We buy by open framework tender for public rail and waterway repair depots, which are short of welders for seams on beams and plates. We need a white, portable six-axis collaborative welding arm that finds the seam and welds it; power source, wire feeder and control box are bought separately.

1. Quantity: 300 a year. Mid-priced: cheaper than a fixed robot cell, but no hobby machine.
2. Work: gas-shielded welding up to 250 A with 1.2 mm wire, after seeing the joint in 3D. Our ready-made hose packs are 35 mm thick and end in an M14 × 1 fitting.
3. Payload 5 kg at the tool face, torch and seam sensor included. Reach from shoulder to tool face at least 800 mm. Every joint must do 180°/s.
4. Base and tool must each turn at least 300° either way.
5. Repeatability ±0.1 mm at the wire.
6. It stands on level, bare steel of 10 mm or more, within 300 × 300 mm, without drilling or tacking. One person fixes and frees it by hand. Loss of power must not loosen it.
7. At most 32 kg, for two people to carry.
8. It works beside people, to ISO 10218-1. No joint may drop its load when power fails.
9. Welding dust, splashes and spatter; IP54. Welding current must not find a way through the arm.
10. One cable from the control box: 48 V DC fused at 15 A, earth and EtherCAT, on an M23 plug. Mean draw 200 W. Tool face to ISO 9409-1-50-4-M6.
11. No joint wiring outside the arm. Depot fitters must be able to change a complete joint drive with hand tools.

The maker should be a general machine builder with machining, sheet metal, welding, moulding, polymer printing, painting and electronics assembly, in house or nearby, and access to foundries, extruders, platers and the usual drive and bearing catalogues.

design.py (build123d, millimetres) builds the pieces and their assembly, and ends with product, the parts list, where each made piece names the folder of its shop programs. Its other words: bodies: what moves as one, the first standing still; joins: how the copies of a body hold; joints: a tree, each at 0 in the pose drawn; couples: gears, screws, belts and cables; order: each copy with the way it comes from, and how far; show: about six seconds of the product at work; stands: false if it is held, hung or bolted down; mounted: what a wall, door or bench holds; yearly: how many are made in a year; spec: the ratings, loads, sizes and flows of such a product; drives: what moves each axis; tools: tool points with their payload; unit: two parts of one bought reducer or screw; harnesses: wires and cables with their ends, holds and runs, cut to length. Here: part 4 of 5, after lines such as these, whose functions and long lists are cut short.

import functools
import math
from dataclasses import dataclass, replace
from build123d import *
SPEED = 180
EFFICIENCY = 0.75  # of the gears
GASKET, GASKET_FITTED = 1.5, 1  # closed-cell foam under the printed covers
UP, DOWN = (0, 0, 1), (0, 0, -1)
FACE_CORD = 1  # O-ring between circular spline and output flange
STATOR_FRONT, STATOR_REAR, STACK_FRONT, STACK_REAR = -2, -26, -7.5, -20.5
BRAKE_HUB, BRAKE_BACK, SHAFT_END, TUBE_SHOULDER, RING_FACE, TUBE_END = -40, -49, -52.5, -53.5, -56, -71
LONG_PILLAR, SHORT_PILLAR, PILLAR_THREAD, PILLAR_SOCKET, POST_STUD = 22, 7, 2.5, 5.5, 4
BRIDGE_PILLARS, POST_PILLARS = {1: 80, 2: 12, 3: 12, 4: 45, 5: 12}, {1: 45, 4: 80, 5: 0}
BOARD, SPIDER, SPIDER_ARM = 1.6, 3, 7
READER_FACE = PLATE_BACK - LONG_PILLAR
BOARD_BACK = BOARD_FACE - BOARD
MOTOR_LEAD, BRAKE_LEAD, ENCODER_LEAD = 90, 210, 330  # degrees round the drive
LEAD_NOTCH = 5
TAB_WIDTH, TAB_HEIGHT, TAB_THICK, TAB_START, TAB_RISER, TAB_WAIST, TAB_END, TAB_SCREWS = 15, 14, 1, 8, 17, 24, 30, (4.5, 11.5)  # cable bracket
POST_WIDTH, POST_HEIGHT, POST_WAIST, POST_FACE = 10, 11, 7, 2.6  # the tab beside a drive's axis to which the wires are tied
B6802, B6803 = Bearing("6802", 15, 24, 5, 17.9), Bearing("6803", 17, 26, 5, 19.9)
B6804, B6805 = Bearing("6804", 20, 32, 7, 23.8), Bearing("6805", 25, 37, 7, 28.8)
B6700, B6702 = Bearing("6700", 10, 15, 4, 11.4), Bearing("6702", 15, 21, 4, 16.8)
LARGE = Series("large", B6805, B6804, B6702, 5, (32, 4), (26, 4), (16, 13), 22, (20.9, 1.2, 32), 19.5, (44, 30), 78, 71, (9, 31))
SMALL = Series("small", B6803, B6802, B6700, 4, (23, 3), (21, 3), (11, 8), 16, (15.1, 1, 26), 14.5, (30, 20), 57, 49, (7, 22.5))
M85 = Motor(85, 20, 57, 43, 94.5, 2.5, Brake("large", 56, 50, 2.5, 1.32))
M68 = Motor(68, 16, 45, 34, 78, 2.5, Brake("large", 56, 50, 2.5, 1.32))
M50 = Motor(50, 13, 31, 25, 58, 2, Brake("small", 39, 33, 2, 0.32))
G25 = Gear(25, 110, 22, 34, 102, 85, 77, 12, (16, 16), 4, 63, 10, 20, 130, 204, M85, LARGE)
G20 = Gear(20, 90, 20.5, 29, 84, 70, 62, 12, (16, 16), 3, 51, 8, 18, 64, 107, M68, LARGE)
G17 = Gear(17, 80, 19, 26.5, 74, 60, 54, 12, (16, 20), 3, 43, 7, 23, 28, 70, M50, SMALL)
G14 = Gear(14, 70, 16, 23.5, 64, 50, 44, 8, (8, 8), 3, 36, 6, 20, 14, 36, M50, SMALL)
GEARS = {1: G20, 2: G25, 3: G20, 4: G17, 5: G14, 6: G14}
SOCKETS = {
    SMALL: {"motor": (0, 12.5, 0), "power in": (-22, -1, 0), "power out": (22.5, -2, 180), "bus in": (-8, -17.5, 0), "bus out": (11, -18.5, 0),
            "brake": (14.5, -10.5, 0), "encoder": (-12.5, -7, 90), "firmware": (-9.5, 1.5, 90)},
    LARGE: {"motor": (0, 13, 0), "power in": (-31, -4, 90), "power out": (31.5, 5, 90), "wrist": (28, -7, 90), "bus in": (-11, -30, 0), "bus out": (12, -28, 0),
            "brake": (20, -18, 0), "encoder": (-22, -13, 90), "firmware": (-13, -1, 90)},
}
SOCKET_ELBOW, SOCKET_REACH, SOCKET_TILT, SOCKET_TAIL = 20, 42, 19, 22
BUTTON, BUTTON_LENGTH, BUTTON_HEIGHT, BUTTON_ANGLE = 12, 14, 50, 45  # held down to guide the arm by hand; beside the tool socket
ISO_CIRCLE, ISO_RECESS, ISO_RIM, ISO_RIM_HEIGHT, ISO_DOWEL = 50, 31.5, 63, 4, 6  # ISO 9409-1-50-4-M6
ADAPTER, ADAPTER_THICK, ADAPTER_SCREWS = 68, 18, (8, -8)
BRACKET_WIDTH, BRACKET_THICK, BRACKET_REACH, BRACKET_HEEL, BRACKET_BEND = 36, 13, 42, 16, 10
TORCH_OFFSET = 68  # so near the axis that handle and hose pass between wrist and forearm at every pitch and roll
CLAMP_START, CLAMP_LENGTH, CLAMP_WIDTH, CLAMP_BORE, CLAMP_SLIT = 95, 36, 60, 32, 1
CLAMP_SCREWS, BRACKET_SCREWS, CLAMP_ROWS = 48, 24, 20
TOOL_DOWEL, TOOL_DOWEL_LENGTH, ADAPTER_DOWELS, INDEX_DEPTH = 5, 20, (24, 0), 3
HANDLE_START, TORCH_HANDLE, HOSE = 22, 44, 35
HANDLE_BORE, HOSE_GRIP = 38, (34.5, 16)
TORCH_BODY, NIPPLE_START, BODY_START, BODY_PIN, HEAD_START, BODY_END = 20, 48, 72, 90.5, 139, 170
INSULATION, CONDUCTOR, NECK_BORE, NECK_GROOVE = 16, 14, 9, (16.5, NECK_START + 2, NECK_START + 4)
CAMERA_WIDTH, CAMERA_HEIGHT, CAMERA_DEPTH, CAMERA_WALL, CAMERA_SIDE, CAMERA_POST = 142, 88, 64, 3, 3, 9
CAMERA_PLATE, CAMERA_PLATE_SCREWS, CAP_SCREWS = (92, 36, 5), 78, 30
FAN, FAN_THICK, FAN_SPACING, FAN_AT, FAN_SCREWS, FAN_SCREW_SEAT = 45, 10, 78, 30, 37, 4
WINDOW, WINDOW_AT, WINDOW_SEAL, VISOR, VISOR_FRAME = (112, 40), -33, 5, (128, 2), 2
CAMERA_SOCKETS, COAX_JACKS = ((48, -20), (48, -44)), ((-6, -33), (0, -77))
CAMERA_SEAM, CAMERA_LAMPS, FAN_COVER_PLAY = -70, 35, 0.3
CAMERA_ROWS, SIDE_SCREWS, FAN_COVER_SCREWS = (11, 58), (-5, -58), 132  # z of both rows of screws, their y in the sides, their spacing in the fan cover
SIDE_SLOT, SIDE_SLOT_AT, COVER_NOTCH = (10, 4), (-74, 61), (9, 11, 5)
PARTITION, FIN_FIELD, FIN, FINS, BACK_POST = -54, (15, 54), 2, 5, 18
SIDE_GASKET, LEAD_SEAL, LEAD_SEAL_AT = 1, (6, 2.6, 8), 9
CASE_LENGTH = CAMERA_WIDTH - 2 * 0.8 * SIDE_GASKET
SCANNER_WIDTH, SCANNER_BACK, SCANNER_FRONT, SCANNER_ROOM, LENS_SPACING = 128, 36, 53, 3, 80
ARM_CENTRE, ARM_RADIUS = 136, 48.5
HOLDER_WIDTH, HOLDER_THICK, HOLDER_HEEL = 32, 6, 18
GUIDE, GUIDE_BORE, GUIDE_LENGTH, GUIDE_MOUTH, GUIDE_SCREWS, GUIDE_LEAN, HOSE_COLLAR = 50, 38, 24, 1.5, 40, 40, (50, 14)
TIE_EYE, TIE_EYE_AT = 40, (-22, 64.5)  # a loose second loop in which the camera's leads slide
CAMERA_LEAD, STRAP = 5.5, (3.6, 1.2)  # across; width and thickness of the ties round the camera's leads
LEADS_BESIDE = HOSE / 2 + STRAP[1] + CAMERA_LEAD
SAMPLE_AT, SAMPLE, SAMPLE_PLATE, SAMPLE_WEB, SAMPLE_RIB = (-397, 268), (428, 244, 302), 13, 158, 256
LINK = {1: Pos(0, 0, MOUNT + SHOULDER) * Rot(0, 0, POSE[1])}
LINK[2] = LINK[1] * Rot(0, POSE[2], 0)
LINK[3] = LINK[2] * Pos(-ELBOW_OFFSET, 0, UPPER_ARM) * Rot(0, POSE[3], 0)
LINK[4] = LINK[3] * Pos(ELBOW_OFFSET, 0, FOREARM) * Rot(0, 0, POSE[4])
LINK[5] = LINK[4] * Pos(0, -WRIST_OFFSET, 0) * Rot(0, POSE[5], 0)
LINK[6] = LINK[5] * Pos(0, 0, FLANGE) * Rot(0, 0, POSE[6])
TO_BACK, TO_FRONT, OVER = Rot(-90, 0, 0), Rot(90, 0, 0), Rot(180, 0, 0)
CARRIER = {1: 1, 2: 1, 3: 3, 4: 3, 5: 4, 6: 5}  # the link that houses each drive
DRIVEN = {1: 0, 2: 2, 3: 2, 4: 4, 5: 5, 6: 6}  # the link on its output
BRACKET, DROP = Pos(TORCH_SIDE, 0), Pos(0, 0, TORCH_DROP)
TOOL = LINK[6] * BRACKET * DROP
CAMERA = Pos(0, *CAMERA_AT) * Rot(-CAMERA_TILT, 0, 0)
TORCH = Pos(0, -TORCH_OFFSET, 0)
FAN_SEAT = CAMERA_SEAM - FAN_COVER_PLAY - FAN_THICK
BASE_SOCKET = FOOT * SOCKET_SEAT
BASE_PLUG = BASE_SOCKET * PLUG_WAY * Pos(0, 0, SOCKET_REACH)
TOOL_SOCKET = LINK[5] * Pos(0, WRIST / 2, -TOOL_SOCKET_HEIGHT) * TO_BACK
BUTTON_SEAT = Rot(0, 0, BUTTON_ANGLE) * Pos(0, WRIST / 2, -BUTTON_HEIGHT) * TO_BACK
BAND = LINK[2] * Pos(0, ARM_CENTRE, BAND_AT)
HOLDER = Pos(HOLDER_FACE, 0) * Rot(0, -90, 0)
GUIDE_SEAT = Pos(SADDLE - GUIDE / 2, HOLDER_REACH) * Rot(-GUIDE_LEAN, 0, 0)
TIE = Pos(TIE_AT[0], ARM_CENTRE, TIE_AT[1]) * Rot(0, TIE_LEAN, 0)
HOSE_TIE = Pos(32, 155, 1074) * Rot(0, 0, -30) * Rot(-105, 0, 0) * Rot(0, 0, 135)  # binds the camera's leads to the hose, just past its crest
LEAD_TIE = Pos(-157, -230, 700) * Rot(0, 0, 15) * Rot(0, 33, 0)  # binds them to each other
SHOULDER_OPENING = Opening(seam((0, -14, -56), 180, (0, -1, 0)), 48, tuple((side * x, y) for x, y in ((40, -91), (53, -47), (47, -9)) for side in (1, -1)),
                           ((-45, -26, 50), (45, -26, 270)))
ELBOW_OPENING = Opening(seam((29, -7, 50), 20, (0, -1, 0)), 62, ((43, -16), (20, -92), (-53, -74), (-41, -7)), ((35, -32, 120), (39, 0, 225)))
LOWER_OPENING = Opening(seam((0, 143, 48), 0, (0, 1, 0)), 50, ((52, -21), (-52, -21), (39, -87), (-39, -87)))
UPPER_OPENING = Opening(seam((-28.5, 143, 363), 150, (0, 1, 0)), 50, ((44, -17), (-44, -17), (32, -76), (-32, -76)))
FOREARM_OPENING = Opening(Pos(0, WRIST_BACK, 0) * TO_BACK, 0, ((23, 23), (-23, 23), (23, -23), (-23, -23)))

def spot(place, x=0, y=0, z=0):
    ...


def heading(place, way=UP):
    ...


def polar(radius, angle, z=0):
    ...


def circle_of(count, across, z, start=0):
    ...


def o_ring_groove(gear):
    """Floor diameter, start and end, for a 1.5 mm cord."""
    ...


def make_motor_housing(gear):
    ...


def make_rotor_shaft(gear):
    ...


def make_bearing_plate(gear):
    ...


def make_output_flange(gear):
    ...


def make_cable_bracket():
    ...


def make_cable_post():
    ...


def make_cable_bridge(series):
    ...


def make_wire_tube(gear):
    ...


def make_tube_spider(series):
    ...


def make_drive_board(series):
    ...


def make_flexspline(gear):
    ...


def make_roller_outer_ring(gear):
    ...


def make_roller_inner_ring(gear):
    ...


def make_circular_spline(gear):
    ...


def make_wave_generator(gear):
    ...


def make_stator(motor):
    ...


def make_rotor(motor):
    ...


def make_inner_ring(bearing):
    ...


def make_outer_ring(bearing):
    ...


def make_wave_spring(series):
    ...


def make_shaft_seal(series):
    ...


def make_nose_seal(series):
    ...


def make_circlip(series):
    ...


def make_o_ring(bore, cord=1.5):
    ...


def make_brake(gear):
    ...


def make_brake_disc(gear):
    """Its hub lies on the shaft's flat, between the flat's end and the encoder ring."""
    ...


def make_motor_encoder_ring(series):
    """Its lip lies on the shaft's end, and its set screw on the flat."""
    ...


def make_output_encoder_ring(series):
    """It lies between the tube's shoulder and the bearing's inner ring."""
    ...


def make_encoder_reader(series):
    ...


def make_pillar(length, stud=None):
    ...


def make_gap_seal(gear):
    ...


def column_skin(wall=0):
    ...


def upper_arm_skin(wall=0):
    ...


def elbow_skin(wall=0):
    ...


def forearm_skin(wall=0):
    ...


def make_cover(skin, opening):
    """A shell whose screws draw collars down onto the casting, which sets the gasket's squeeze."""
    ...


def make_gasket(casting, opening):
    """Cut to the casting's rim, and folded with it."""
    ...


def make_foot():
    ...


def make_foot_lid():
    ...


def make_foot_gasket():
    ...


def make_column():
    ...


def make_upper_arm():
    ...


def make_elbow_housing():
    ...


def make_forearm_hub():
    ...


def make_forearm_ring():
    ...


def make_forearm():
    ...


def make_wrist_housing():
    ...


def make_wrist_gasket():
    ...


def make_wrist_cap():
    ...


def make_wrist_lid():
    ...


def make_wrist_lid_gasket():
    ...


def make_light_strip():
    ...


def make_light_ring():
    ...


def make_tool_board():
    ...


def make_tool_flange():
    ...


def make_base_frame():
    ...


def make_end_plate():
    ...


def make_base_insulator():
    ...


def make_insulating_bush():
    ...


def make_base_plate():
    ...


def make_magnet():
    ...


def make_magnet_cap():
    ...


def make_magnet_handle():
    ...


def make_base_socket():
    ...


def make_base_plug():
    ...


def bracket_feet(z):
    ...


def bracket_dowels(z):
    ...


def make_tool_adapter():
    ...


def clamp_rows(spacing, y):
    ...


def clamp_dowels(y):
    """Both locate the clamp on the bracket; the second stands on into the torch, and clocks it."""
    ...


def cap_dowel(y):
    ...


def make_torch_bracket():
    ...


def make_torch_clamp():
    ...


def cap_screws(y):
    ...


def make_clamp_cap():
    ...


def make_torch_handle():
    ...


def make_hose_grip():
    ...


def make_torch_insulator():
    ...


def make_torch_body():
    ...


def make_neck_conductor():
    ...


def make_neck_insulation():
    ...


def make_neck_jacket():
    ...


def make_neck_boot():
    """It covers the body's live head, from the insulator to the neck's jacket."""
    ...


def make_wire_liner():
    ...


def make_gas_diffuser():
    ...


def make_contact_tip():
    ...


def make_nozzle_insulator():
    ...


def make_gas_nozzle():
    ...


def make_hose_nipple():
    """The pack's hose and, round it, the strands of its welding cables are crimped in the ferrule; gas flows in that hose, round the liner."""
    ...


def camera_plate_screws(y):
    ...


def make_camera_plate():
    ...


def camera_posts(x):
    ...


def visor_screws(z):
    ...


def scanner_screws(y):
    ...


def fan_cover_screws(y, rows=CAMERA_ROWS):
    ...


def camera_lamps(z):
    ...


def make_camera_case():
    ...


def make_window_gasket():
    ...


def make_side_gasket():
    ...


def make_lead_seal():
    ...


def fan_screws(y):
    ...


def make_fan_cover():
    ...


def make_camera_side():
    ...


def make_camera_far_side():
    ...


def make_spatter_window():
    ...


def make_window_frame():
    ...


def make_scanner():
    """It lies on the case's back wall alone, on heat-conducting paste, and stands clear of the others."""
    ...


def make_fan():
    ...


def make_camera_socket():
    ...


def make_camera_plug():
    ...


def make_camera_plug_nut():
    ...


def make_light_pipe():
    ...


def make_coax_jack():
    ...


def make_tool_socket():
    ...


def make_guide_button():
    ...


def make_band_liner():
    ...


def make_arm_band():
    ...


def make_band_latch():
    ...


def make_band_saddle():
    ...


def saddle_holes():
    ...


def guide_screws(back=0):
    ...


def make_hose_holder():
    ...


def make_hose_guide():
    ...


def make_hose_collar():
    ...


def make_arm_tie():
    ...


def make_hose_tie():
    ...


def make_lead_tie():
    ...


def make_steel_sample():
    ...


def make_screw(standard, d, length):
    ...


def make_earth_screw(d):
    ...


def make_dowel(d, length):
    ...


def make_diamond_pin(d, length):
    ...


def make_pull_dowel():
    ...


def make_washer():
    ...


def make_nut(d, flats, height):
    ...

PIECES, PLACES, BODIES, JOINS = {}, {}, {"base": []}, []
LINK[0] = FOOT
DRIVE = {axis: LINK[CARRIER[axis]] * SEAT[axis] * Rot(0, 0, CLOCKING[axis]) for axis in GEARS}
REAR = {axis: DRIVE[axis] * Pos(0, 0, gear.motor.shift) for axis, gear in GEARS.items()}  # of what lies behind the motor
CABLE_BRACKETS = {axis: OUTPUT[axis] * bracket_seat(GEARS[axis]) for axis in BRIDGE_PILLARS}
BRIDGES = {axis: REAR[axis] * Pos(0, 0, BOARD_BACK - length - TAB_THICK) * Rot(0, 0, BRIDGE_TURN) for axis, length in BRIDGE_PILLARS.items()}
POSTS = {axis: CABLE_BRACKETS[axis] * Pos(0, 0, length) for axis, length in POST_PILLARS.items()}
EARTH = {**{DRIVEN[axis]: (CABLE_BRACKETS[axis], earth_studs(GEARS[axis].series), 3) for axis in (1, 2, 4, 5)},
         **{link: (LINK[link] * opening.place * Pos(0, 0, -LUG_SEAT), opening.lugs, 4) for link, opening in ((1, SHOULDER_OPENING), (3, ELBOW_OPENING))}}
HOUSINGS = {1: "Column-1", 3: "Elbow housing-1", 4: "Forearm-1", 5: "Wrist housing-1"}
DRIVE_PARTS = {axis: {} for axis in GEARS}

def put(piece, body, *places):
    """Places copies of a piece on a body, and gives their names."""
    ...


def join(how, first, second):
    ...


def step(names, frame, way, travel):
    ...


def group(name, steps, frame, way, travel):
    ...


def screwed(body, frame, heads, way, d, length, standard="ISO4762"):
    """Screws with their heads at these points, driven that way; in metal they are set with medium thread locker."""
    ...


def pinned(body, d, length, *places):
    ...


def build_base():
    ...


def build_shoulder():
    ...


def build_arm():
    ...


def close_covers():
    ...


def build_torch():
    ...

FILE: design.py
def mount_torch():
    frame, out = LINK[6], (0, -1, 0)
    adapter, bracket = put("Tool adapter", "tool", frame), put("Torch bracket", "tool", frame * BRACKET)
    clamp, cap = (put(piece, "tool", TOOL) for piece in ("Torch clamp", "Clamp cap"))
    dowels = lambda first, *places: put("Diamond pin 5x20", "tool", frame * first) + pinned("tool", TOOL_DOWEL, TOOL_DOWEL_LENGTH, *(frame * place for place in places))
    bore = CLAMP_BORE / 2 - TORCH_OFFSET
    flange_dowel = pinned("tool", ISO_DOWEL, 16, frame * Pos(ISO_CIRCLE / 2, 0, -6))
    in_adapter = dowels(*(BRACKET * Pos(*p) * Rot(0, 0, 90) for p in bracket_dowels(ADAPTER_THICK - TOOL_DOWEL_LENGTH / 2)))
    in_clamp = dowels(*(BRACKET * DROP * Pos(*p) * TO_BACK for p in (clamp_dowels(bore + 1)[0], clamp_dowels(bore - INDEX_DEPTH)[1], *cap_dowel(-TORCH_OFFSET - 5))))
    join("press", flange_dowel + in_adapter, adapter)
    join("press", in_clamp, clamp)
    return [step(adapter, frame, UP, 30), step(flange_dowel + in_adapter, frame, UP, 30), screwed("tool", frame, circle_of(4, ISO_CIRCLE, ADAPTER_THICK - 9, 45), DOWN, 6, 16),
            step(bracket, frame, UP, 15), screwed("tool", frame * BRACKET, bracket_feet(ADAPTER_THICK + BRACKET_THICK), DOWN, 6, 25),
            *group("clamp with dowels", [{"put": clamp}, step(in_clamp, frame, out, 40)], frame, out, 15),
            screwed("tool", TOOL, clamp_rows(BRACKET_SCREWS, BRACKET_THICK - BRACKET_REACH), out, 5, 20),
            *group("torch", build_torch(), frame, out, 40), step(cap, frame, out, 30), screwed("tool", TOOL, clamp_rows(CLAMP_SCREWS, -BRACKET_REACH), out, 5, 35)]


def build_camera():
    frame = TOOL * CAMERA
    tool = lambda piece, *places: put(piece, "tool", *(frame * place for place in places or [Location()]))
    case, lamps = tool("Camera case"), tool("Light pipe", *(Pos(*p) for p in camera_lamps(0)))
    seal, front, back = tool("Lead seal", Pos(0, PARTITION, LEAD_SEAL_AT) * TO_BACK), (0, -1, 0), (0, 1, 0)
    jacks, nuts = tool("Coax jack", *(Pos(*p) for p in COAX_JACKS)), tool("Socket nut M6", *(Pos(*p, CAMERA_WALL) for p in COAX_JACKS))
    join("press", lamps + seal, case)
    cover = [{"put": tool("Fan cover")}, step(jacks[1:], frame, DOWN, 15), {"put": nuts[1:], "path": [heading(frame, (0, 0, 6)), heading(frame, (0, 15, 0))]},
             step(tool("Fan", *(Pos(x * FAN_SPACING / 2, FAN_SEAT, FAN_AT) * TO_BACK for x in (1, -1))), frame, back, 15),
             screwed("tool", frame, fan_screws(FAN_SEAT + FAN_SCREW_SEAT), front, 2.9, 9.5, "TAPPING")]
    steps = [{"put": case}, step(lamps, frame, DOWN, 10), step(seal, frame, front, 20),
             step(tool("Camera socket", *(Pos(*p) for p in CAMERA_SOCKETS)) + jacks[:1], frame, DOWN, 15),
             {"put": tool("Socket nut M12", *(Pos(*p, CAMERA_WALL) for p in CAMERA_SOCKETS)) + nuts[:1], "path": [heading(frame, (0, 0, 10)), heading(frame, (90, 0, 0))]},
             step(tool("Scanner"), frame, (-1, 0, 0), 145), screwed("tool", frame, scanner_screws(0), front, 4, 12),
             *group("cover with fans", cover, frame, front, 20), screwed("tool", frame, fan_cover_screws(-CAMERA_HEIGHT, CAMERA_ROWS[:1]), back, 3, 25, "ISO10642"),
             screwed("tool", frame, fan_cover_screws(COVER_NOTCH[2] - CAMERA_HEIGHT, CAMERA_ROWS[1:]), back, 3, 20),
             step(tool("Window gasket", Pos(0, 0, CAMERA_DEPTH - GASKET_FITTED)), frame, UP, 10),
             step(tool("Spatter window", Pos(0, 0, CAMERA_DEPTH)), frame, UP, 10), step(tool("Window frame", Pos(0, 0, CAMERA_DEPTH + VISOR[1])), frame, UP, 10),
             screwed("tool", frame, visor_screws(CAMERA_DEPTH + VISOR[1] + VISOR_FRAME), DOWN, 3, 10)]
    for x, piece in ((1, "Camera side"), (-1, "Camera far side")):
        gasket = Plane.YZ.offset((x * (CASE_LENGTH + SIDE_GASKET) - SIDE_GASKET) / 2).location
        side = Plane((x * CAMERA_WIDTH / 2, 0, 0), x_dir=(0, x, 0), z_dir=(x, 0, 0)).location
        steps += [step(tool("Side gasket", gasket), frame, (x, 0, 0), 10), step(tool(piece, side), frame, (x, 0, 0), 10),
                  screwed("tool", frame, camera_posts(x * (CAMERA_WIDTH / 2 + CAMERA_SIDE)), (-x, 0, 0), 3, 10, "ISO10642")]
    return [step(tool("Camera plate"), frame, (0, -1, 0), 15), screwed("tool", frame, cap_screws(0.2), (0, 1, 0), 4, 12, "ISO10642"),
            *group("camera", steps, frame, (0, -1, 0), 20), screwed("tool", frame, camera_plate_screws(CAMERA_PLATE[2]), (0, -1, 0), 4, 12),
            *(step(tool("Camera plug", Pos(*p)) + tool("Camera plug nut", Pos(*p)), frame, DOWN, 15) for p in CAMERA_SOCKETS)]


def dress_arm():
    band, liner, tie = put("Arm band", "upper arm", BAND), put("Band liner", "upper arm", BAND), put("Arm tie", "upper arm", LINK[2] * TIE)
    latch, saddle, seat = put("Band latch", "upper arm", BAND), put("Band saddle", "upper arm", BAND), BAND * GUIDE_SEAT
    guide, collar = put("Hose guide", "upper arm", seat), put("Hose collar", "upper arm", seat)
    holder = [{"put": put("Hose holder", "upper arm", BAND * HOLDER)}, step(guide, seat, (-1, 0, 0), 20), screwed("upper arm", seat, guide_screws(HOLDER_THICK), (-1, 0, 0), 4, 16, "ISO10642")]
    join("rests", collar, guide)
    join("clamp", band, liner)
    join("weld", latch + saddle, band)
    join("glue", liner, ["Upper arm-1"])
    join("tie", tie, ["Upper arm-1"])
    return [{"put": liner, "in_place": "wound"}, {"put": band, "in_place": "opened"}, step(latch, BAND, (0, -1, 0), 20), step(saddle, BAND, (1, 0, 0), 20), {"put": tie, "in_place": "tied"},
            *group("holder with guide", holder, BAND, (0, 1, 0), 40),
            screwed("upper arm", BAND * Pos(HOLDER_THICK, 0), saddle_holes().mouths, (-1, 0, 0), 4, 12, "ISO10642"), step(collar, seat, UP, 15),
            {"put": put("Hose tie", "upper arm", HOSE_TIE), "in_place": "tied"}, {"put": put("Lead tie", "tool", LEAD_TIE), "in_place": "tied"},
            step(put("Base plug", "base", BASE_PLUG), BASE_PLUG, UP, 20), step(put("Steel sample", "base", Pos(*SAMPLE_AT)), Location(), (0, 1, 0), 100)]


ORDER = [*build_base(), *build_shoulder(), *build_arm(), *close_covers(), *mount_torch(), *build_camera(), *dress_arm()]


# ================================================================ wiring
# 48 V, 15 A from the control box, which has the 15 A fuse and the braking shunt, and plans the moves within these 720 W: Base cable, Base lead, Link 1 and Link 2
#   (AWG16, XT30) to the large boards; through the 6 A fuse of board 3 and Link 3 to Link 6 (AWG20, Nano-Fit) to the small boards and the tool board.
#   Its stop button has the drives ramp down, and half a second later opens the 48 V through two contactors, so that all drives go dead and all brakes fall (stop category 1).
# Earth runs beside it, from stud to stud: two on the output flanges of foot, upper arm, forearm and wrist, two on cast lugs in column and elbow.
#   Between forearm and wrist it passes the third pins of board 5's plugs. The boards' pillars earth only the boards themselves.
#   The tool flange carries none of the arm's circuits and has no earth wire; torch and magnetic base, which are in the welding circuit, are insulated from the arm.
# EtherCAT: two twisted pairs from board to board, behind a transformer on the large boards' inlets.
# 3.3 V, 1 A from a converter on each board: its chips and its encoder. 24 V, 0.6 A from the tool board: its lamps and, by the Tool lead, the tool socket.
# Motor n: the three-phase bridge of drive board n, by Motor lead n. Brake n: that board's 0.5 A fuse and two switches in series, by Brake lead n. Encoder n: its SPI port, by Encoder lead n.
#   The control box holds the gate driver's enable and one brake switch through the bus chip, past the joint's processor; so it can also free one brake with all bridges off.
#   The button on the wrist frees the arm for guiding by hand: 3.3 V and an input of the tool board, by the Button lead.
#   Contact and hand guiding are sensed from motor current and the gear's wind-up between the two encoders, without torque sensors
# Scanner and its two fans: 24 V, 1 A from the control box, by the Camera leads and the Camera tail. The Dress pack brings welding current, wire and gas to the torch.
VOLTS, MAIN_FUSE, WRIST_FUSE, BRAKE_WATTS, BOARD_WATTS, TOOL_WATTS = 48, 15, 6, 7, 1, 16
AXIS_WATTS = [gear.rated * math.radians(SPEED) / EFFICIENCY + BRAKE_WATTS + BOARD_WATTS for gear in GEARS.values()]
BUS_AMPS = [min(round((sum(AXIS_WATTS[k:]) + TOOL_WATTS) / VOLTS, 1), MAIN_FUSE) for k in range(7)]  # on the way to each board
PHASE_WIRES = {G25: ("AWG16 PTFE flex", 12), G20: ("AWG18 silicone", 6.3), G17: ("AWG22 silicone", 2.8), G14: ("AWG22 silicone", 1.4)}  # at rated torque
LEAD_LENGTHS = (89, 53, 43)  # motor, brake, encoder
BREAKOUT = 11  # from the tie on a cable bridge to where the wires part
PAIRS = {"TXP": "yellow", "TXN": "orange", "RXP": "white", "RXN": "blue"}
BUS_PAIR = {"kind": "2x0.05 twisted pair robot cable", "d": 1.2}  # AWG30 copper alloy in thin-wall PTFE (type ET, 0.6 across); it bears 400 degrees each way over 240 mm
# The torch hose stands free over the forearm. The camera's leads rise in front of it and are tied to it past its crest; they pass under the crest, not over it
HOSE_LENGTH = 1480
HOSE_ARCH = [(-305, -140, 724), (-252, -142, 810), (-203, -122, 894), (-149, -70, 982), (-99, 0, 1040), (-41, 100, 1079), (31, 205, 1084), (82, 305, 1018), (110, 360, 900), (116, 365, 760), (100, 325, 640)]
LEAD_ARCH = [(-107, -195, 808), (-80, -150, 910), (-58, -85, 990), (-38, 0, 1040), (-15, 75, 1058)]
LEAD_FALL = [(30, 192, 1042), (45, 212, 985), (56, 220, 890), (58, 218, 800)]
COUPLER = Pos(-293, -213, 576) * Rot(0, -8, 0)  # the plug pair in the camera's power lead
HARNESSES = []


def harness(name, after, ends, runs, **more):
    HARNESSES.append({"name": name, **({"after": after} if after else {}), "ends": ends, "runs": runs, **more})


def socket_of(axis, reference, **more):
    return {"board": DRIVE_PARTS[axis]["Drive board"][0] if axis in GEARS else "Tool board-1", "ref": reference, **more}


def end_on(copy, by, frame, at, out, **more):
    return {"on": copy, "by": by, "at": spot(frame, *at), "out": heading(frame, out), **more}


def open_end(body, frame, at, out):
    return {"by": "open", "body": body, "at": spot(frame, *at), "out": heading(frame, out)}


def led(frame, *points):
    return [spot(frame, *p) for p in points]


def behind(axis, radius, angle, height):
    """A point above a drive's board."""
    return spot(REAR[axis], *polar(radius, angle, BOARD_BACK - height))


def pin_to_pin(nets, size, colours, amps):
    return [[net, f"unit.{k}", f"plug.{k}", f"{size} {colour}", amps] for k, (net, colour) in enumerate(zip(nets.split(), colours.split()), 1)]


def wire_drive(axis):
    series, motor, parts, (size, amps) = GEARS[axis].series, GEARS[axis].motor, DRIVE_PARTS[axis], PHASE_WIRES[GEARS[axis]]
    rim, reach = series.board / 2 - LEAD_NOTCH / 2 - 0.5, lambda socket: math.hypot(*SOCKETS[series][socket][:2])
    leads = (("Motor", "Stator", "J5", MOTOR_LEAD, motor.lead_radius, STATOR_REAR, series.notch[1] + 1, 24, pin_to_pin("PHASE_U PHASE_V PHASE_W", size, "red white black", amps)),
             ("Brake", "Brake", "J6", BRAKE_LEAD, motor.brake.outside / 2 - 1.5, BRAKE_BACK, rim, 14, pin_to_pin("BRAKE_FEED BRAKE", "AWG26 silicone", "brown blue", 0.15)),
             ("Encoder", "Encoder reader", "J7", ENCODER_LEAD, rim, READER_FACE - BOARD, rim, 13,
              pin_to_pin("+3V3 GND ENC_CLK ENC_DATA ENC_MOTOR ENC_OUTPUT", "AWG30 PTFE", "red black yellow green blue white", 0.1)))
    for (name, unit, reference, angle, radius, z, notch, loop, wires), length in zip(leads, LEAD_LENGTHS):
        ends = {"unit": end_on(parts[unit][0], "lead", REAR[axis], polar(radius, angle, z), DOWN), "plug": socket_of(axis, reference, **({"fitted_in_place": True} if name == "Motor" else {}))}
        harness(f"{name} lead {axis}", parts["board screws"][0], ends, [["unit", length, behind(axis, notch, angle, 0), behind(axis, (notch + reach(name.lower())) / 2, angle, loop), "plug"]], wires=wires)


def post_tie(copy, frame):
    return {"tie": copy, "at": spot(frame, 0, 0, POST_WAIST), "along": heading(frame)}


def ties(axis, tied):
    """The wires are tied on both sides of a joint: to the bridge over the board, and to the bracket on the output."""
    parts, frame = DRIVE_PARTS[axis], CABLE_BRACKETS[axis]
    lying = {"tie": parts["Cable bracket"][0], "at": spot(frame, 0, TAB_WAIST, TAB_HEIGHT + 2.6), "along": heading(frame, (0, 1, 0)), **({"after": tied} if tied else {})}
    return {f"bridge {axis}": post_tie(parts["Cable bridge"][0], BRIDGES[axis]), f"tie {axis}": {**lying, **post_tie(lying["tie"], POSTS[axis])} if axis in POSTS else lying}


def through(axis):
    """From a drive's board through its tube."""
    return [spot(REAR[axis], 0, 0, TUBE_END), spot(DRIVE[axis], 0, 0, GEARS[axis].hub_top + 3)]


def sleeved(*via):
    return {"via": list(via), "cover": "braid"}


def power_pins(axis, reference, name):
    """A plug's pins for 48 V, ground and earth; the XT30 of the large boards has none for earth."""
    return [f"{name}.{k}" for k in ((1, 2, 3) if axis > 3 or reference == "J9" else (2, 1))]


def ring_on(copy, link, which, after=None):
    frame, studs, d = EARTH[link]
    x, y, way = studs[which]
    return end_on(copy, f"ring M{d}", frame, (x, y, 0), polar(1, way), row=heading(frame), **({"after": after} if after else {}))


def wire_link(first, after, tails, *trunk, fed=None, plugged=None, tied=None, crosses=(), forks=()):
    """Power, earth and bus from one board to the next; 0 is the base's socket, 7 the tool board. tails: the free length to each end, in their order here."""
    size, amps = "AWG16" if first < 3 else "AWG20", BUS_AMPS[first]
    late, late_out = ({"after": copy} if copy else {} for copy in (plugged, fed))
    ends = {"power": socket_of(first + 1, "J1", fitted_in_place=True, keyed="inlet's coding", **late),
            "bus": socket_of(first + 1, "J3" if first < 6 else "J2", fitted_in_place=True, keyed="white housing", **late)}
    branches, targets = [("to", end) for end in ends], power_pins(first + 1, "J1", "power")
    if first:
        reference = "J9" if first == 3 else "J2"
        outlet = {"power out": socket_of(first, reference, fitted_in_place=True, keyed="outlet's coding", **late_out), "bus out": socket_of(first, "J4", keyed="black housing", **late_out)}
        ends, branches, sources = ends | outlet, branches + [("from", end) for end in outlet], power_pins(first, reference, "power out")
    else:
        pins = {str(k): spot(BASE_SOCKET, *p) for k, p in enumerate(circle_of(7, 9, -SOCKET_TAIL), 1)}
        ends["socket"], sources = end_on("Base socket-1", "solder", BASE_SOCKET, (0, 0, -SOCKET_TAIL), DOWN, pins=pins), [f"socket.{k}" for k in (1, 2, 3)]
    wires = [[net, source, target, f"{size} PTFE flex {colour}", amps]
             for net, colour, source, target in zip(("+48V_WRIST>+48V" if first == 3 else "+48V", "GND"), ("red", "black"), sources, targets)]
    rings = []
    if crosses:
        axis = crosses[0]
        rings = [(f"tie {axis}", name, ring_on(DRIVE_PARTS[axis]["Output flange"][0], DRIVEN[axis], k, tied)) for k, name in enumerate(("stud in", "stud out"))]
        if first in (2, 4):
            rings, sources = [("from", "lug out", ring_on(HOUSINGS[CARRIER[first]], CARRIER[first], 1, tied and DRIVE_PARTS[3]["linked"][0])), *rings], sources[:2]
        if first in (0, 2):
            rings.append(("to", "lug in", ring_on(HOUSINGS[CARRIER[first + 1]], CARRIER[first + 1], 0)))
    ends, branches = ends | {name: end for _, name, end in rings}, branches + [ring[:2] for ring in rings]
    earth = [*sources[2:], *(f"{name}.1" for _, name, _ in rings), *targets[2:]] if crosses or first == 6 else []
    wires += [["PE", source, target, f"{size} PTFE flex green-yellow", 0] for source, target in zip(earth[::2], earth[1::2], strict=True)]
    cores = [[f"BUS_OUT_{pair}>BUS_IN_{list(PAIRS)[k - 2]}", str(k + 1 if first else k + 4), str((k + 2) % 4 + 1), colour, 0.05] for k, (pair, colour) in enumerate(PAIRS.items())]
    pairs = [{**BUS_PAIR, "from": "bus out" if first else "socket", "to": "bus", "cores": cores[k:k + 2]} for k in (0, 2)]
    holds = {name: tie for axis in crosses for name, tie in ties(axis, tied).items()} | {name: {"at": spot(frame, *at), "along": heading(frame, way)} for name, frame, at, way in forks}
    runs = [*trunk, *([start, length, end] for (start, end), length in zip(branches, tails, strict=True))]
    harness(f"Link {first}" if first else "Base lead", after, ends, runs, holds=holds, wires=wires, cables=pairs)


def wire_arm():
    out_of = lambda name, axis: (name, BRIDGES[axis], (0, 0, POST_WAIST - BREAKOUT), DOWN if name == "to" else UP)
    screws = lambda axis, which: DRIVE_PARTS[axis][which][0]
    wire_link(0, "Base socket-1", (80, 90, 65, 85, 44), ["socket", 75, "tie 1"],
              sleeved("tie 1", 250, *through(1)[::-1], "bridge 1", BREAKOUT, "to"), crosses=[1], forks=[out_of("to", 1)])
    wire_link(1, "Base socket-1", (65, 44, 45, 60), ["from", 80, "to"], plugged=screws(2, "seated"),
              forks=[("from", LINK[1], (-24, 10, -75), (0, -0.4, 1)), ("to", LINK[1], (-22, -40, -22), UP)])
    wire_link(2, screws(3, "linked"), (38, 40, 40, 38, 60, 51, 42, 85),
              sleeved("from", BREAKOUT, "bridge 2", 177, *through(2), "tie 2", 380, *led(LINK[2], (0, ARM_CENTRE, 250)), "tie 3", 168, *through(3)[::-1], "bridge 3", BREAKOUT, "to"),
              crosses=[2, 3], forks=[out_of("from", 2), out_of("to", 3)])
    wire_link(3, screws(4, "board screws"), (50, 38, 25, 32), ["from", 32, "to"], fed=screws(3, "seated"),
              forks=[("from", LINK[3], (24, -34, 36), (0.4, 0, 0.9)), ("to", LINK[3], (38, -20, 60), (0.5, 0.3, 0.8))])
    wire_link(4, DRIVE_PARTS[4]["Cable bridge"][0], (44, 30, 50, 55, 21, 110, 100),
              sleeved("from", BREAKOUT, "bridge 4", 241, *through(4), "tie 4", 115, *led(LINK[4], (0, 30, -40)), "to"),
              plugged=screws(5, "seated"), tied=screws(4, "linked"), crosses=[4], forks=[out_of("from", 4), ("to", LINK[4], (14, 50, -14), UP)])
    wire_link(5, screws(5, "linked"), (43, 32, 25, 30, 27, 25), sleeved("from", BREAKOUT, "bridge 5", 125, *through(5)[:1], "tie 5", 55, *led(LINK[5], (-5, 34, -16)), "to"),
              plugged=screws(6, "seated"), crosses=[5], forks=[out_of("from", 5), ("to", LINK[5], (-12, 14, -33), (0, -1, 0))])
    wire_link(6, screws(6, "seated"), (41, 29, 26, 45), ["from", 46, "to"],
              forks=[("from", LINK[5], (6, 24, -42), (1, 0, 0)), ("to", LINK[5], (18, -18, -44), (-1, -1, 0))])
    pins = {str(k): spot(TOOL_SOCKET, *p) for k, p in enumerate(circle_of(6, 4, -10), 1)}
    harness("Tool lead", "Socket nut M8-1", {"unit": end_on("Tool socket-1", "solder", TOOL_SOCKET, (0, 0, -10), DOWN, pins=pins), "plug": socket_of(7, "J3")}, [["unit", 45, "plug"]],
            wires=pin_to_pin("+24V GND OUT1 OUT2 IN1 IN2", "AWG28 flex", "brown blue black grey white pink", 0.6))
    ends = {"unit": end_on("Guide button-1", "lead", LINK[5] * BUTTON_SEAT, (0, 0, -BUTTON_LENGTH), DOWN), "plug": socket_of(7, "J4")}
    harness("Button lead", "Socket nut M12-1", ends, [["unit", 30, "plug"]], wires=pin_to_pin("+3V3 GUIDE", "AWG28 flex", "red white", 0.01))
    supply = [["+48V", "1", "1", "red 2 mm2", MAIN_FUSE], ["GND", "2", "2", "black 2 mm2", MAIN_FUSE], ["PE", "3", "3", "green-yellow 2 mm2"]]
    bus = [[f"BUS_OUT_{pair}", str(k), str(k), colour, 0.05] for k, (pair, colour) in enumerate(PAIRS.items(), 4)]
    harness("Base cable", None, {"plug": end_on("Base socket-1", "M23 8", BASE_PLUG, (0, 0, 76), UP, drawn="Base plug-1"), "box": open_end("base", Location(), (-150, 240, 154), (-0.2, -1, 0))},
            [["plug", 228, "box"]], cables=[{"kind": "7x0.25 screened hybrid cable", "d": 8.5, "from": "plug", "to": "box", "cores": supply + bus}])


def wire_tool():
    camera, torch, tie, guide = TOOL * CAMERA, TOOL * TORCH, LINK[2] * TIE, BAND * GUIDE_SEAT
    scanner = lambda by, x, y, **more: end_on("Scanner-1", by, camera, (x, y, SCANNER_BACK), DOWN, row=heading(camera, (0, 1, 0)), **more)
    sealed = led(camera, (0, CAMERA_SEAM, LEAD_SEAL_AT), (0, PARTITION + 2, LEAD_SEAL_AT))
    for k, side in enumerate((1, -1), 1):
        ends = {"unit": end_on(f"Fan-{k}", "lead", camera, (side * (FAN_SPACING - FAN) / 2, FAN_SEAT + 3, FAN_AT - FAN_SCREWS / 2), (-side, 0, 0)),
                "plug": scanner("JST GH 2", 3 + 7 * side, -38, fitted_in_place=True)}
        harness(f"Fan lead {k}", "@cover with fans", ends, [["unit", 76, *sealed, "plug"]], wires=pin_to_pin("+24V GND", "AWG30 PTFE", "red black", 0.05))
    for k, (after, socket, way) in enumerate((("Scanner-1", (-14, -26), [30]), ("@cover with fans", (3, -38), [68, *sealed])), 1):
        ends = {"unit": end_on(f"Coax jack-{k}", "lead", camera, (*COAX_JACKS[k - 1], CAMERA_WALL + 4), UP), "plug": scanner("JST SH 2", *socket, fitted_in_place=k == 2)}
        harness(f"Jack lead {k}", after, ends, [{"via": ["unit", *way, "plug"], "cover": "twisted"}], wires=pin_to_pin(f"SYNC{k} GND", "AWG30 PTFE", "white black", 0.01))
    for k, (name, nets, colours, amps) in enumerate((("data", "TXP TXN RXP RXN", "yellow orange white blue", 0.05), ("power", "+24V GND", "brown blue", 1))):
        ends = {"unit": end_on(f"Camera socket-{k + 1}", "lead", camera, (*CAMERA_SOCKETS[k], CAMERA_WALL + 4), UP), "plug": scanner(f"JST GH {4 - 2 * k}", 26, CAMERA_SOCKETS[k][1])}
        harness(f"Scanner {name}", "Scanner-1", ends, [{"via": ["unit", 37, "plug"], "cover": "twisted"}], wires=pin_to_pin(nets, "AWG26 silicone", colours, amps))
    plug = lambda k: end_on(f"Camera socket-{k}", "M12 4", camera, (*CAMERA_SOCKETS[k - 1], -50), DOWN, drawn=f"Camera plug-{k}", keyed="D and A coding")
    ends = {"torch": end_on("Hose nipple-1", "lead", torch, (0, 0, NIPPLE_START), DOWN), "feeder": open_end("upper arm", BAND, (30, 82, -130), UP)}
    holds = {"grip": {"by": "Hose grip-1", "at": spot(torch, 0, 0, HANDLE_START + HOSE_GRIP[1] / 2), "along": heading(torch, DOWN)},
             "collar": {"by": "Hose collar-1", "at": spot(guide, 0, 0, (GUIDE_LENGTH + HOSE_COLLAR[1]) / 2), "along": heading(guide, DOWN)}}
    # In the ready-made pack's fabric sleeve: five welding cables, the hose that carries the gas round the wire liner, and five empty ones that keep the arch up
    members = [("6 mm2 welding robot cable", 6.2)] * 5 + [("black PA hose 10x8", 10)] * 6
    harness("Dress pack", None, ends, [{"via": ["torch", 18, "grip", HOSE_LENGTH, *HOSE_ARCH, "collar", 155, "feeder"], "cover": "sleeve"}],
            holds=holds, cables=[{"kind": kind, "d": d, "from": "torch", "to": "feeder"} for kind, d in members])
    coupler = lambda way, mate: {"by": "M12 4", "body": "tool", "at": spot(COUPLER), "out": heading(COUPLER, (way, 0, 0)), "mates": mate}
    power = {"kind": "24 V robot cable", "d": CAMERA_LEAD, "from": "power", "amps": 1}
    ends = {"power": plug(2), "trigger": end_on("Coax jack-2", "SMA", camera, (*COAX_JACKS[1], -9), DOWN), "coupler": coupler(-1, "Camera leads.power")}
    harness("Camera tail", None, ends, [["power", 84, "coupler"], ["power", 125, (-361, -210, 546), "trigger"]],
            cables=[{**power, "to": "coupler"}, {"kind": "trigger lead", "d": 2.8, "from": "trigger", "to": "power"}])
    ends = {"data": plug(1), "power": coupler(1, "Camera tail.coupler"), "box": open_end("upper arm", BAND, (-20, 57, -30), UP)}
    holds = {"lead tie": {"by": "Lead tie-1", "at": spot(LEAD_TIE), "along": heading(LEAD_TIE)},
             "hose tie": {"by": "Hose tie-1", "at": spot(HOSE_TIE, LEADS_BESIDE), "along": heading(HOSE_TIE)}}
    runs = [["data", 315, (-324, -215, 586), (-238, -238, 635), "lead tie"], ["power", 165, "lead tie"],
            ["lead tie", 620, *LEAD_ARCH, "hose tie", 588, *LEAD_FALL, *led(tie, (*TIE_EYE_AT, 15), (*TIE_EYE_AT, -15)), "box"]]
    harness("Camera leads", None, ends, runs, holds=holds, cables=[{"kind": "black Cat6 robot cable", "d": CAMERA_LEAD, "from": "data", "to": "box"}, {**power, "to": "box"}])


for axis in GEARS:
    wire_drive(axis)
wire_arm()
wire_tool()


# ================================================================ assembly
if __name__ == "__main__":
    copies = lambda name, piece: [place * piece for place in PLACES[name]]
    assembly = Compound(children=[
        *copies("Base frame", make_base_frame()),  # Base frame
        *copies("End plate", make_end_plate()),  # End plate
        *copies("Base insulator", make_base_insulator()),  # Base insulator
        *copies("Base plate", make_base_plate()),  # Base plate
        *copies("Foot", make_foot()),  # Foot
        *copies("Foot lid", make_foot_lid()),  # Foot lid
        *copies("Foot gasket", make_foot_gasket()),  # Foot gasket
        *copies("Column", make_column()),  # Column
        *copies("Upper arm", make_upper_arm()),  # Upper arm
        *copies("Elbow housing", make_elbow_housing()),  # Elbow housing
        *copies("Forearm", make_forearm()),  # Forearm
        *copies("Wrist housing", make_wrist_housing()),  # Wrist housing
        *copies("Shoulder gasket", make_gasket(make_column(), SHOULDER_OPENING)),  # Shoulder gasket
        *copies("Lower arm gasket", make_gasket(make_upper_arm(), LOWER_OPENING)),  # Lower arm gasket
        *copies("Upper arm gasket", make_gasket(make_upper_arm(), UPPER_OPENING)),  # Upper arm gasket
        *copies("Elbow gasket", make_gasket(make_elbow_housing(), ELBOW_OPENING)),  # Elbow gasket
        *copies("Forearm gasket", make_gasket(make_forearm(), FOREARM_OPENING)),  # Forearm gasket
        *copies("Wrist gasket", make_wrist_gasket()),  # Wrist gasket
        *copies("Wrist lid", make_wrist_lid()),  # Wrist lid
        *copies("Wrist lid gasket", make_wrist_lid_gasket()),  # Wrist lid gasket
        *copies("Cable bracket", make_cable_bracket()),  # Cable bracket
        *copies("Cable post", make_cable_post()),  # Cable post
        *copies("Forearm hub", make_forearm_hub()),  # Forearm hub
        *copies("Light ring", make_light_ring()),  # Light ring
        *copies("Light strip", make_light_strip()),  # Light strip
        *copies("Tool board", make_tool_board()),  # Tool board
        *copies("Tool flange", make_tool_flange()),  # Tool flange
        *copies("Tool adapter", make_tool_adapter()),  # Tool adapter

        *copies("Torch bracket", make_torch_bracket()),  # Torch bracket
        *copies("Torch clamp", make_torch_clamp()),  # Torch clamp
        *copies("Clamp cap", make_clamp_cap()),  # Clamp cap
        *copies("Camera plate", make_camera_plate()),  # Camera plate
        *copies("Torch handle", make_torch_handle()),  # Torch handle
        *copies("Torch insulator", make_torch_insulator()),  # Torch insulator
        *copies("Torch body", make_torch_body()),  # Torch body
        *copies("Gas diffuser", make_gas_diffuser()),  # Gas diffuser
        *copies("Gas nozzle", make_gas_nozzle()),  # Gas nozzle
        *copies("Camera case", make_camera_case()),  # Camera case
        *copies("Camera side", make_camera_side()),  # Camera side
        *copies("Camera far side", make_camera_far_side()),  # Camera far side
        *copies("Fan cover", make_fan_cover()),  # Fan cover
        *copies("Side gasket", make_side_gasket()),  # Side gasket
        *copies("Window gasket", make_window_gasket()),  # Window gasket
        *copies("Window frame", make_window_frame()),  # Window frame
        *copies("Spatter window", make_spatter_window()),  # Spatter window
        *copies("Hose holder", make_hose_holder()),  # Hose holder
        *copies("Hose guide", make_hose_guide()),  # Hose guide
        *copies("Motor housing 25", make_motor_housing(G25)),  # Motor housing 25
        *copies("Rotor shaft 25", make_rotor_shaft(G25)),  # Rotor shaft 25
        *copies("Output flange 25", make_output_flange(G25)),  # Output flange 25
        *copies("Wire tube 25", make_wire_tube(G25)),  # Wire tube 25
        *copies("Flexspline 25", make_flexspline(G25)),  # Flexspline 25
        *copies("Roller outer ring 25", make_roller_outer_ring(G25)),  # Roller outer ring 25
        *copies("Roller inner ring 25", make_roller_inner_ring(G25)),  # Roller inner ring 25
        *copies("Circular spline 25", make_circular_spline(G25)),  # Circular spline 25
        *copies("Wave generator 25", make_wave_generator(G25)),  # Wave generator 25
        *copies("Gear O-ring 25", make_o_ring(o_ring_groove(G25)[0])),  # Gear O-ring 25
        *copies("Flange O-ring 25", make_o_ring(G25.cup + 1, FACE_CORD)),  # Flange O-ring 25
        *copies("Gap seal 25", make_gap_seal(G25)),  # Gap seal 25
        *copies("Motor housing 20", make_motor_housing(G20)),  # Motor housing 20
        *copies("Rotor shaft 20", make_rotor_shaft(G20)),  # Rotor shaft 20
        *copies("Output flange 20", make_output_flange(G20)),  # Output flange 20
        *copies("Wire tube 20", make_wire_tube(G20)),  # Wire tube 20
        *copies("Flexspline 20", make_flexspline(G20)),  # Flexspline 20
        *copies("Roller outer ring 20", make_roller_outer_ring(G20)),  # Roller outer ring 20
        *copies("Roller inner ring 20", make_roller_inner_ring(G20)),  # Roller inner ring 20
        *copies("Circular spline 20", make_circular_spline(G20)),  # Circular spline 20
        *copies("Wave generator 20", make_wave_generator(G20)),  # Wave generator 20
        *copies("Gear O-ring 20", make_o_ring(o_ring_groove(G20)[0])),  # Gear O-ring 20
        *copies("Flange O-ring 20", make_o_ring(G20.cup + 1, FACE_CORD)),  # Flange O-ring 20
        *copies("Gap seal 20", make_gap_seal(G20)),  # Gap seal 20
        *copies("Motor housing 17", make_motor_housing(G17)),  # Motor housing 17
        *copies("Rotor shaft 17", make_rotor_shaft(G17)),  # Rotor shaft 17
        *copies("Output flange 17", make_output_flange(G17)),  # Output flange 17
        *copies("Wire tube 17", make_wire_tube(G17)),  # Wire tube 17
        *copies("Flexspline 17", make_flexspline(G17)),  # Flexspline 17
        *copies("Roller outer ring 17", make_roller_outer_ring(G17)),  # Roller outer ring 17
        *copies("Roller inner ring 17", make_roller_inner_ring(G17)),  # Roller inner ring 17
        *copies("Circular spline 17", make_circular_spline(G17)),  # Circular spline 17
        *copies("Wave generator 17", make_wave_generator(G17)),  # Wave generator 17
        *copies("Gear O-ring 17", make_o_ring(o_ring_groove(G17)[0])),  # Gear O-ring 17
        *copies("Flange O-ring 17", make_o_ring(G17.cup + 1, FACE_CORD)),  # Flange O-ring 17
        *copies("Gap seal 17", make_gap_seal(G17)),  # Gap seal 17
        *copies("Motor housing 14", make_motor_housing(G14)),  # Motor housing 14
        *copies("Rotor shaft 14", make_rotor_shaft(G14)),  # Rotor shaft 14
        *copies("Output flange 14", make_output_flange(G14)),  # Output flange 14
        *copies("Wire tube 14", make_wire_tube(G14)),  # Wire tube 14
        *copies("Flexspline 14", make_flexspline(G14)),  # Flexspline 14
        *copies("Roller outer ring 14", make_roller_outer_ring(G14)),  # Roller outer ring 14
        *copies("Roller inner ring 14", make_roller_inner_ring(G14)),  # Roller inner ring 14
        *copies("Circular spline 14", make_circular_spline(G14)),  # Circular spline 14
        *copies("Wave generator 14", make_wave_generator(G14)),  # Wave generator 14
        *copies("Gear O-ring 14", make_o_ring(o_ring_groove(G14)[0])),  # Gear O-ring 14
        *copies("Flange O-ring 14", make_o_ring(G14.cup + 1, FACE_CORD)),  # Flange O-ring 14
        *copies("Gap seal 14", make_gap_seal(G14)),  # Gap seal 14
        *copies("Bearing plate 85", make_bearing_plate(G25)),  # Bearing plate 85
        *copies("Stator 85", make_stator(M85)),  # Stator 85
        *copies("Rotor 85", make_rotor(M85)),  # Rotor 85
        *copies("Bearing plate 68", make_bearing_plate(G20)),  # Bearing plate 68
        *copies("Stator 68", make_stator(M68)),  # Stator 68
        *copies("Rotor 68", make_rotor(M68)),  # Rotor 68
        *copies("Brake large", make_brake(G20)),  # Brake large
        *copies("Brake disc large", make_brake_disc(G20)),  # Brake disc large
        *copies("Brake base", make_brake(G20)),  # Brake base
        *copies("Brake disc base", make_brake_disc(G20)),  # Brake disc base
        *copies("Bearing plate 50", make_bearing_plate(G14)),  # Bearing plate 50
        *copies("Stator 50", make_stator(M50)),  # Stator 50
        *copies("Rotor 50", make_rotor(M50)),  # Rotor 50
        *copies("Brake small", make_brake(G14)),  # Brake small
        *copies("Brake disc small", make_brake_disc(G14)),  # Brake disc small
        *copies("Drive board large", make_drive_board(LARGE)),  # Drive board large
        *copies("Tube spider large", make_tube_spider(LARGE)),  # Tube spider large
        *copies("Cable bridge large", make_cable_bridge(LARGE)),  # Cable bridge large
        *copies("Motor encoder ring large", make_motor_encoder_ring(LARGE)),  # Motor encoder ring large
        *copies("Output encoder ring large", make_output_encoder_ring(LARGE)),  # Output encoder ring large
        *copies("Encoder reader large", make_encoder_reader(LARGE)),  # Encoder reader large
        *copies("Shaft seal large", make_shaft_seal(LARGE)),  # Shaft seal large
        *copies("Nose seal large", make_nose_seal(LARGE)),  # Nose seal large
        *copies("Circlip large", make_circlip(LARGE)),  # Circlip large
        *copies("Wave spring large", make_wave_spring(LARGE)),  # Wave spring large
        *copies("Bearing 6805 inner", make_inner_ring(B6805)),  # Bearing 6805 inner
        *copies("Bearing 6805 outer", make_outer_ring(B6805)),  # Bearing 6805 outer
        *copies("Bearing 6804 inner", make_inner_ring(B6804)),  # Bearing 6804 inner
        *copies("Bearing 6804 outer", make_outer_ring(B6804)),  # Bearing 6804 outer
        *copies("Bearing 6702 inner", make_inner_ring(B6702)),  # Bearing 6702 inner
        *copies("Bearing 6702 outer", make_outer_ring(B6702)),  # Bearing 6702 outer
        *copies("Drive board small", make_drive_board(SMALL)),  # Drive board small
        *copies("Tube spider small", make_tube_spider(SMALL)),  # Tube spider small
        *copies("Cable bridge small", make_cable_bridge(SMALL)),  # Cable bridge small
        *copies("Motor encoder ring small", make_motor_encoder_ring(SMALL)),  # Motor encoder ring small
        *copies("Output encoder ring small", make_output_encoder_ring(SMALL)),  # Output encoder ring small
        *copies("Encoder reader small", make_encoder_reader(SMALL)),  # Encoder reader small
        *copies("Shaft seal small", make_shaft_seal(SMALL)),  # Shaft seal small
        *copies("Nose seal small", make_nose_seal(SMALL)),  # Nose seal small
        *copies("Circlip small", make_circlip(SMALL)),  # Circlip small
        *copies("Wave spring small", make_wave_spring(SMALL)),  # Wave spring small
        *copies("Bearing 6803 inner", make_inner_ring(B6803)),  # Bearing 6803 inner
        *copies("Bearing 6803 outer", make_outer_ring(B6803)),  # Bearing 6803 outer
        *copies("Bearing 6802 inner", make_inner_ring(B6802)),  # Bearing 6802 inner
        *copies("Bearing 6802 outer", make_outer_ring(B6802)),  # Bearing 6802 outer
        *copies("Bearing 6700 inner", make_inner_ring(B6700)),  # Bearing 6700 inner
        *copies("Bearing 6700 outer", make_outer_ring(B6700)),  # Bearing 6700 outer
        *copies("Long pillar", make_pillar(LONG_PILLAR)),  # Long pillar
        *copies("Short pillar", make_pillar(SHORT_PILLAR)),  # Short pillar
        *copies("Bridge pillar 80", make_pillar(BRIDGE_PILLARS[1])),  # Bridge pillar 80
        *copies("Bridge pillar 12", make_pillar(BRIDGE_PILLARS[2])),  # Bridge pillar 12
        *copies("Bridge pillar 45", make_pillar(BRIDGE_PILLARS[4])),  # Bridge pillar 45
        *copies("Post pillar 45", make_pillar(POST_PILLARS[1], POST_STUD)),  # Post pillar 45
        *copies("Post pillar 80", make_pillar(POST_PILLARS[4], POST_STUD)),  # Post pillar 80
        *copies("Earth screw M3", make_earth_screw(3)),  # Earth screw M3
        *copies("Earth screw M4", make_earth_screw(4)),  # Earth screw M4
        *copies("Magnet", make_magnet()),  # Magnet
        *copies("Magnet cap", make_magnet_cap()),  # Magnet cap
        *copies("Magnet handle", make_magnet_handle()),  # Magnet handle
        *copies("Insulating bush", make_insulating_bush()),  # Insulating bush
        *copies("Washer M6", make_washer()),  # Washer M6
        *copies("Pull dowel", make_pull_dowel()),  # Pull dowel
        *copies("Base socket", make_base_socket()),  # Base socket
        *copies("Base plug", make_base_plug()),  # Base plug
        *copies("Neck conductor", make_neck_conductor()),  # Neck conductor
        *copies("Neck insulation", make_neck_insulation()),  # Neck insulation
        *copies("Neck jacket", make_neck_jacket()),  # Neck jacket
        *copies("Neck O-ring", make_o_ring(NECK_GROOVE[0])),  # Neck O-ring
        *copies("Neck boot", make_neck_boot()),  # Neck boot
        *copies("Nozzle insulator", make_nozzle_insulator()),  # Nozzle insulator
        *copies("Contact tip", make_contact_tip()),  # Contact tip
        *copies("Wire liner", make_wire_liner()),  # Wire liner
        *copies("Hose nipple", make_hose_nipple()),  # Hose nipple
        *copies("Hose grip", make_hose_grip()),  # Hose grip
        *copies("Hose collar", make_hose_collar()),  # Hose collar
        *copies("Scanner", make_scanner()),  # Scanner
        *copies("Fan", make_fan()),  # Fan
        *copies("Lead seal", make_lead_seal()),  # Lead seal
        *copies("Camera socket", make_camera_socket()),  # Camera socket
        *copies("Camera plug", make_camera_plug()),  # Camera plug
        *copies("Camera plug nut", make_camera_plug_nut()),  # Camera plug nut
        *copies("Light pipe", make_light_pipe()),  # Light pipe
        *copies("Coax jack", make_coax_jack()),  # Coax jack
        *copies("Tool socket", make_tool_socket()),  # Tool socket
        *copies("Guide button", make_guide_button()),  # Guide button
        *copies("Socket nut M6", make_nut(6, 8, 2)),  # Socket nut M6
        *copies("Socket nut M8", make_nut(8, 10, 2)),  # Socket nut M8
        *copies("Socket nut M12", make_nut(12, 15, 3)),  # Socket nut M12
        *copies("Arm band", make_arm_band()),  # Arm band
        *copies("Band latch", make_band_latch()),  # Band latch
        *copies("Band saddle", make_band_saddle()),  # Band saddle
        *copies("Band liner", make_band_liner()),  # Band liner
        *copies("Arm tie", make_arm_tie()),  # Arm tie
        *copies("Hose tie", make_hose_tie()),  # Hose tie
        *copies("Lead tie", make_lead_tie()),  # Lead tie
        *copies("Steel sample", make_steel_sample()),  # Steel sample
        *copies("Screw M4x16", make_screw("ISO4762", 4, 16)),  # Screw M4x16
        *copies("Screw M3x10", make_screw("ISO4762", 3, 10)),  # Screw M3x10
        *copies("Dowel 6x24", make_dowel(6, 24)),  # Dowel 6x24
        *copies("Screw M6x25", make_screw("ISO4762", 6, 25)),  # Screw M6x25
        *copies("Dowel 3x8", make_dowel(3, 8)),  # Dowel 3x8
        *copies("Diamond pin 3x12", make_diamond_pin(3, 12)),  # Diamond pin 3x12
        *copies("Diamond pin 5x20", make_diamond_pin(5, 20)),  # Diamond pin 5x20
        *copies("Diamond pin 6x24", make_diamond_pin(6, 24)),  # Diamond pin 6x24
        *copies("Screw M2.5x10", make_screw("ISO4762", 2.5, 10)),  # Screw M2.5x10
        *copies("Screw M2.5x16", make_screw("ISO4762", 2.5, 16)),  # Screw M2.5x16
        *copies("Set screw M2x4", make_screw("ISO4026", 2, 4)),  # Set screw M2x4
        *copies("Set screw M2x2", make_screw("ISO4026", 2, 2)),  # Set screw M2x2
        *copies("Screw M2.5x6", make_screw("ISO4762", 2.5, 6)),  # Screw M2.5x6
        *copies("Screw M2.5x5", make_screw("ISO4762", 2.5, 5)),  # Screw M2.5x5
        *copies("Screw M3x35", make_screw("ISO4762", 3, 35)),  # Screw M3x35
        *copies("Screw M3x16", make_screw("ISO4762", 3, 16)),  # Screw M3x16
        *copies("Screw M3x8", make_screw("ISO4762", 3, 8)),  # Screw M3x8
        *copies("Countersunk screw M3x8", make_screw("ISO10642", 3, 8)),  # Countersunk screw M3x8
        *copies("Screw M8x30", make_screw("ISO4762", 8, 30)),  # Screw M8x30
        *copies("Screw M4x35", make_screw("ISO4762", 4, 35)),  # Screw M4x35
        *copies("Screw M4x20", make_screw("ISO4762", 4, 20)),  # Screw M4x20
        *copies("Screw M2x10", make_screw("ISO4762", 2, 10)),  # Screw M2x10
        *copies("Screw M2x16", make_screw("ISO4762", 2, 16)),  # Screw M2x16
        *copies("Screw M3x30", make_screw("ISO4762", 3, 30)),  # Screw M3x30
        *copies("Countersunk screw M3x12", make_screw("ISO10642", 3, 12)),  # Countersunk screw M3x12
        *copies("Tapping screw 2.2x6.5", make_screw("TAPPING", 2.2, 6.5)),  # Tapping screw 2.2x6.5
        *copies("Screw M2.5x20", make_screw("ISO4762", 2.5, 20)),  # Screw M2.5x20
        *copies("Tapping screw 2.2x9.5", make_screw("TAPPING", 2.2, 9.5)),  # Tapping screw 2.2x9.5
        *copies("Tapping screw 2.9x9.5", make_screw("TAPPING", 2.9, 9.5)),  # Tapping screw 2.9x9.5
        *copies("Dowel 6x16", make_dowel(6, 16)),  # Dowel 6x16
        *copies("Dowel 5x20", make_dowel(5, 20)),  # Dowel 5x20
        *copies("Screw M6x16", make_screw("ISO4762", 6, 16)),  # Screw M6x16
        *copies("Screw M5x20", make_screw("ISO4762", 5, 20)),  # Screw M5x20
        *copies("Set screw M5x6", make_screw("ISO4026", 5, 6)),  # Set screw M5x6
        *copies("Set screw M3x3", make_screw("ISO4026", 3, 3)),  # Set screw M3x3
        *copies("Screw M5x35", make_screw("ISO4762", 5, 35)),  # Screw M5x35
        *copies("Screw M3x20", make_screw("ISO4762", 3, 20)),  # Screw M3x20
        *copies("Countersunk screw M3x10", make_screw("ISO10642", 3, 10)),  # Countersunk screw M3x10
        *copies("Countersunk screw M3x25", make_screw("ISO10642", 3, 25)),  # Countersunk screw M3x25
        *copies("Screw M4x12", make_screw("ISO4762", 4, 12)),  # Screw M4x12
        *copies("Countersunk screw M4x12", make_screw("ISO10642", 4, 12)),  # Countersunk screw M4x12
        *copies("Countersunk screw M4x16", make_screw("ISO10642", 4, 16)),  # Countersunk screw M4x16
        *copies("Forearm ring", make_forearm_ring()),  # Forearm ring
        *copies("Shoulder cap", make_cover(column_skin, SHOULDER_OPENING)),  # Shoulder cap
        *copies("Lower arm cover", make_cover(upper_arm_skin, LOWER_OPENING)),  # Lower arm cover
        *copies("Upper arm cover", make_cover(upper_arm_skin, UPPER_OPENING)),  # Upper arm cover
        *copies("Elbow cover", make_cover(elbow_skin, ELBOW_OPENING)),  # Elbow cover
        *copies("Forearm cap", make_cover(forearm_skin, FOREARM_OPENING)),  # Forearm cap
        *copies("Wrist cap", make_wrist_cap()),  # Wrist cap
    ])


# ================================================================ product
def hinge(name, on, moves, frame, axis=UP, **more):
    return {"name": name, "type": "hinge", "on": on, "moves": moves, "at": spot(frame), "axis": heading(frame, axis), **more}


WELD = [(-20, -22, 37, 15, -26, -21, 1.2), (-27, -21.3, 12.2, 15.3, 0.1, -23.9, 0.7), (-30.1, -16.4, 7, 15.1, -2.1, -15.5, 0.6), (-33.9, -9.5, -0.3, 14.8, -2.7, -11.1, 0.6),
        (-38.2, -2.4, -7.1, 14, -3.6, -7.3, 0.6), (-41.5, 3.1, -11.6, 11.9, -5.8, 1, 0.6), (-28, -1, 18, 11, -33, 8, 0.7), (0, 0, 0, 0, 0, 0, 1.2)]
TURNS = {1: DOWN, 2: UP, 3: UP, 4: UP, 5: DOWN, 6: UP}  # each axis's positive sense in its drive
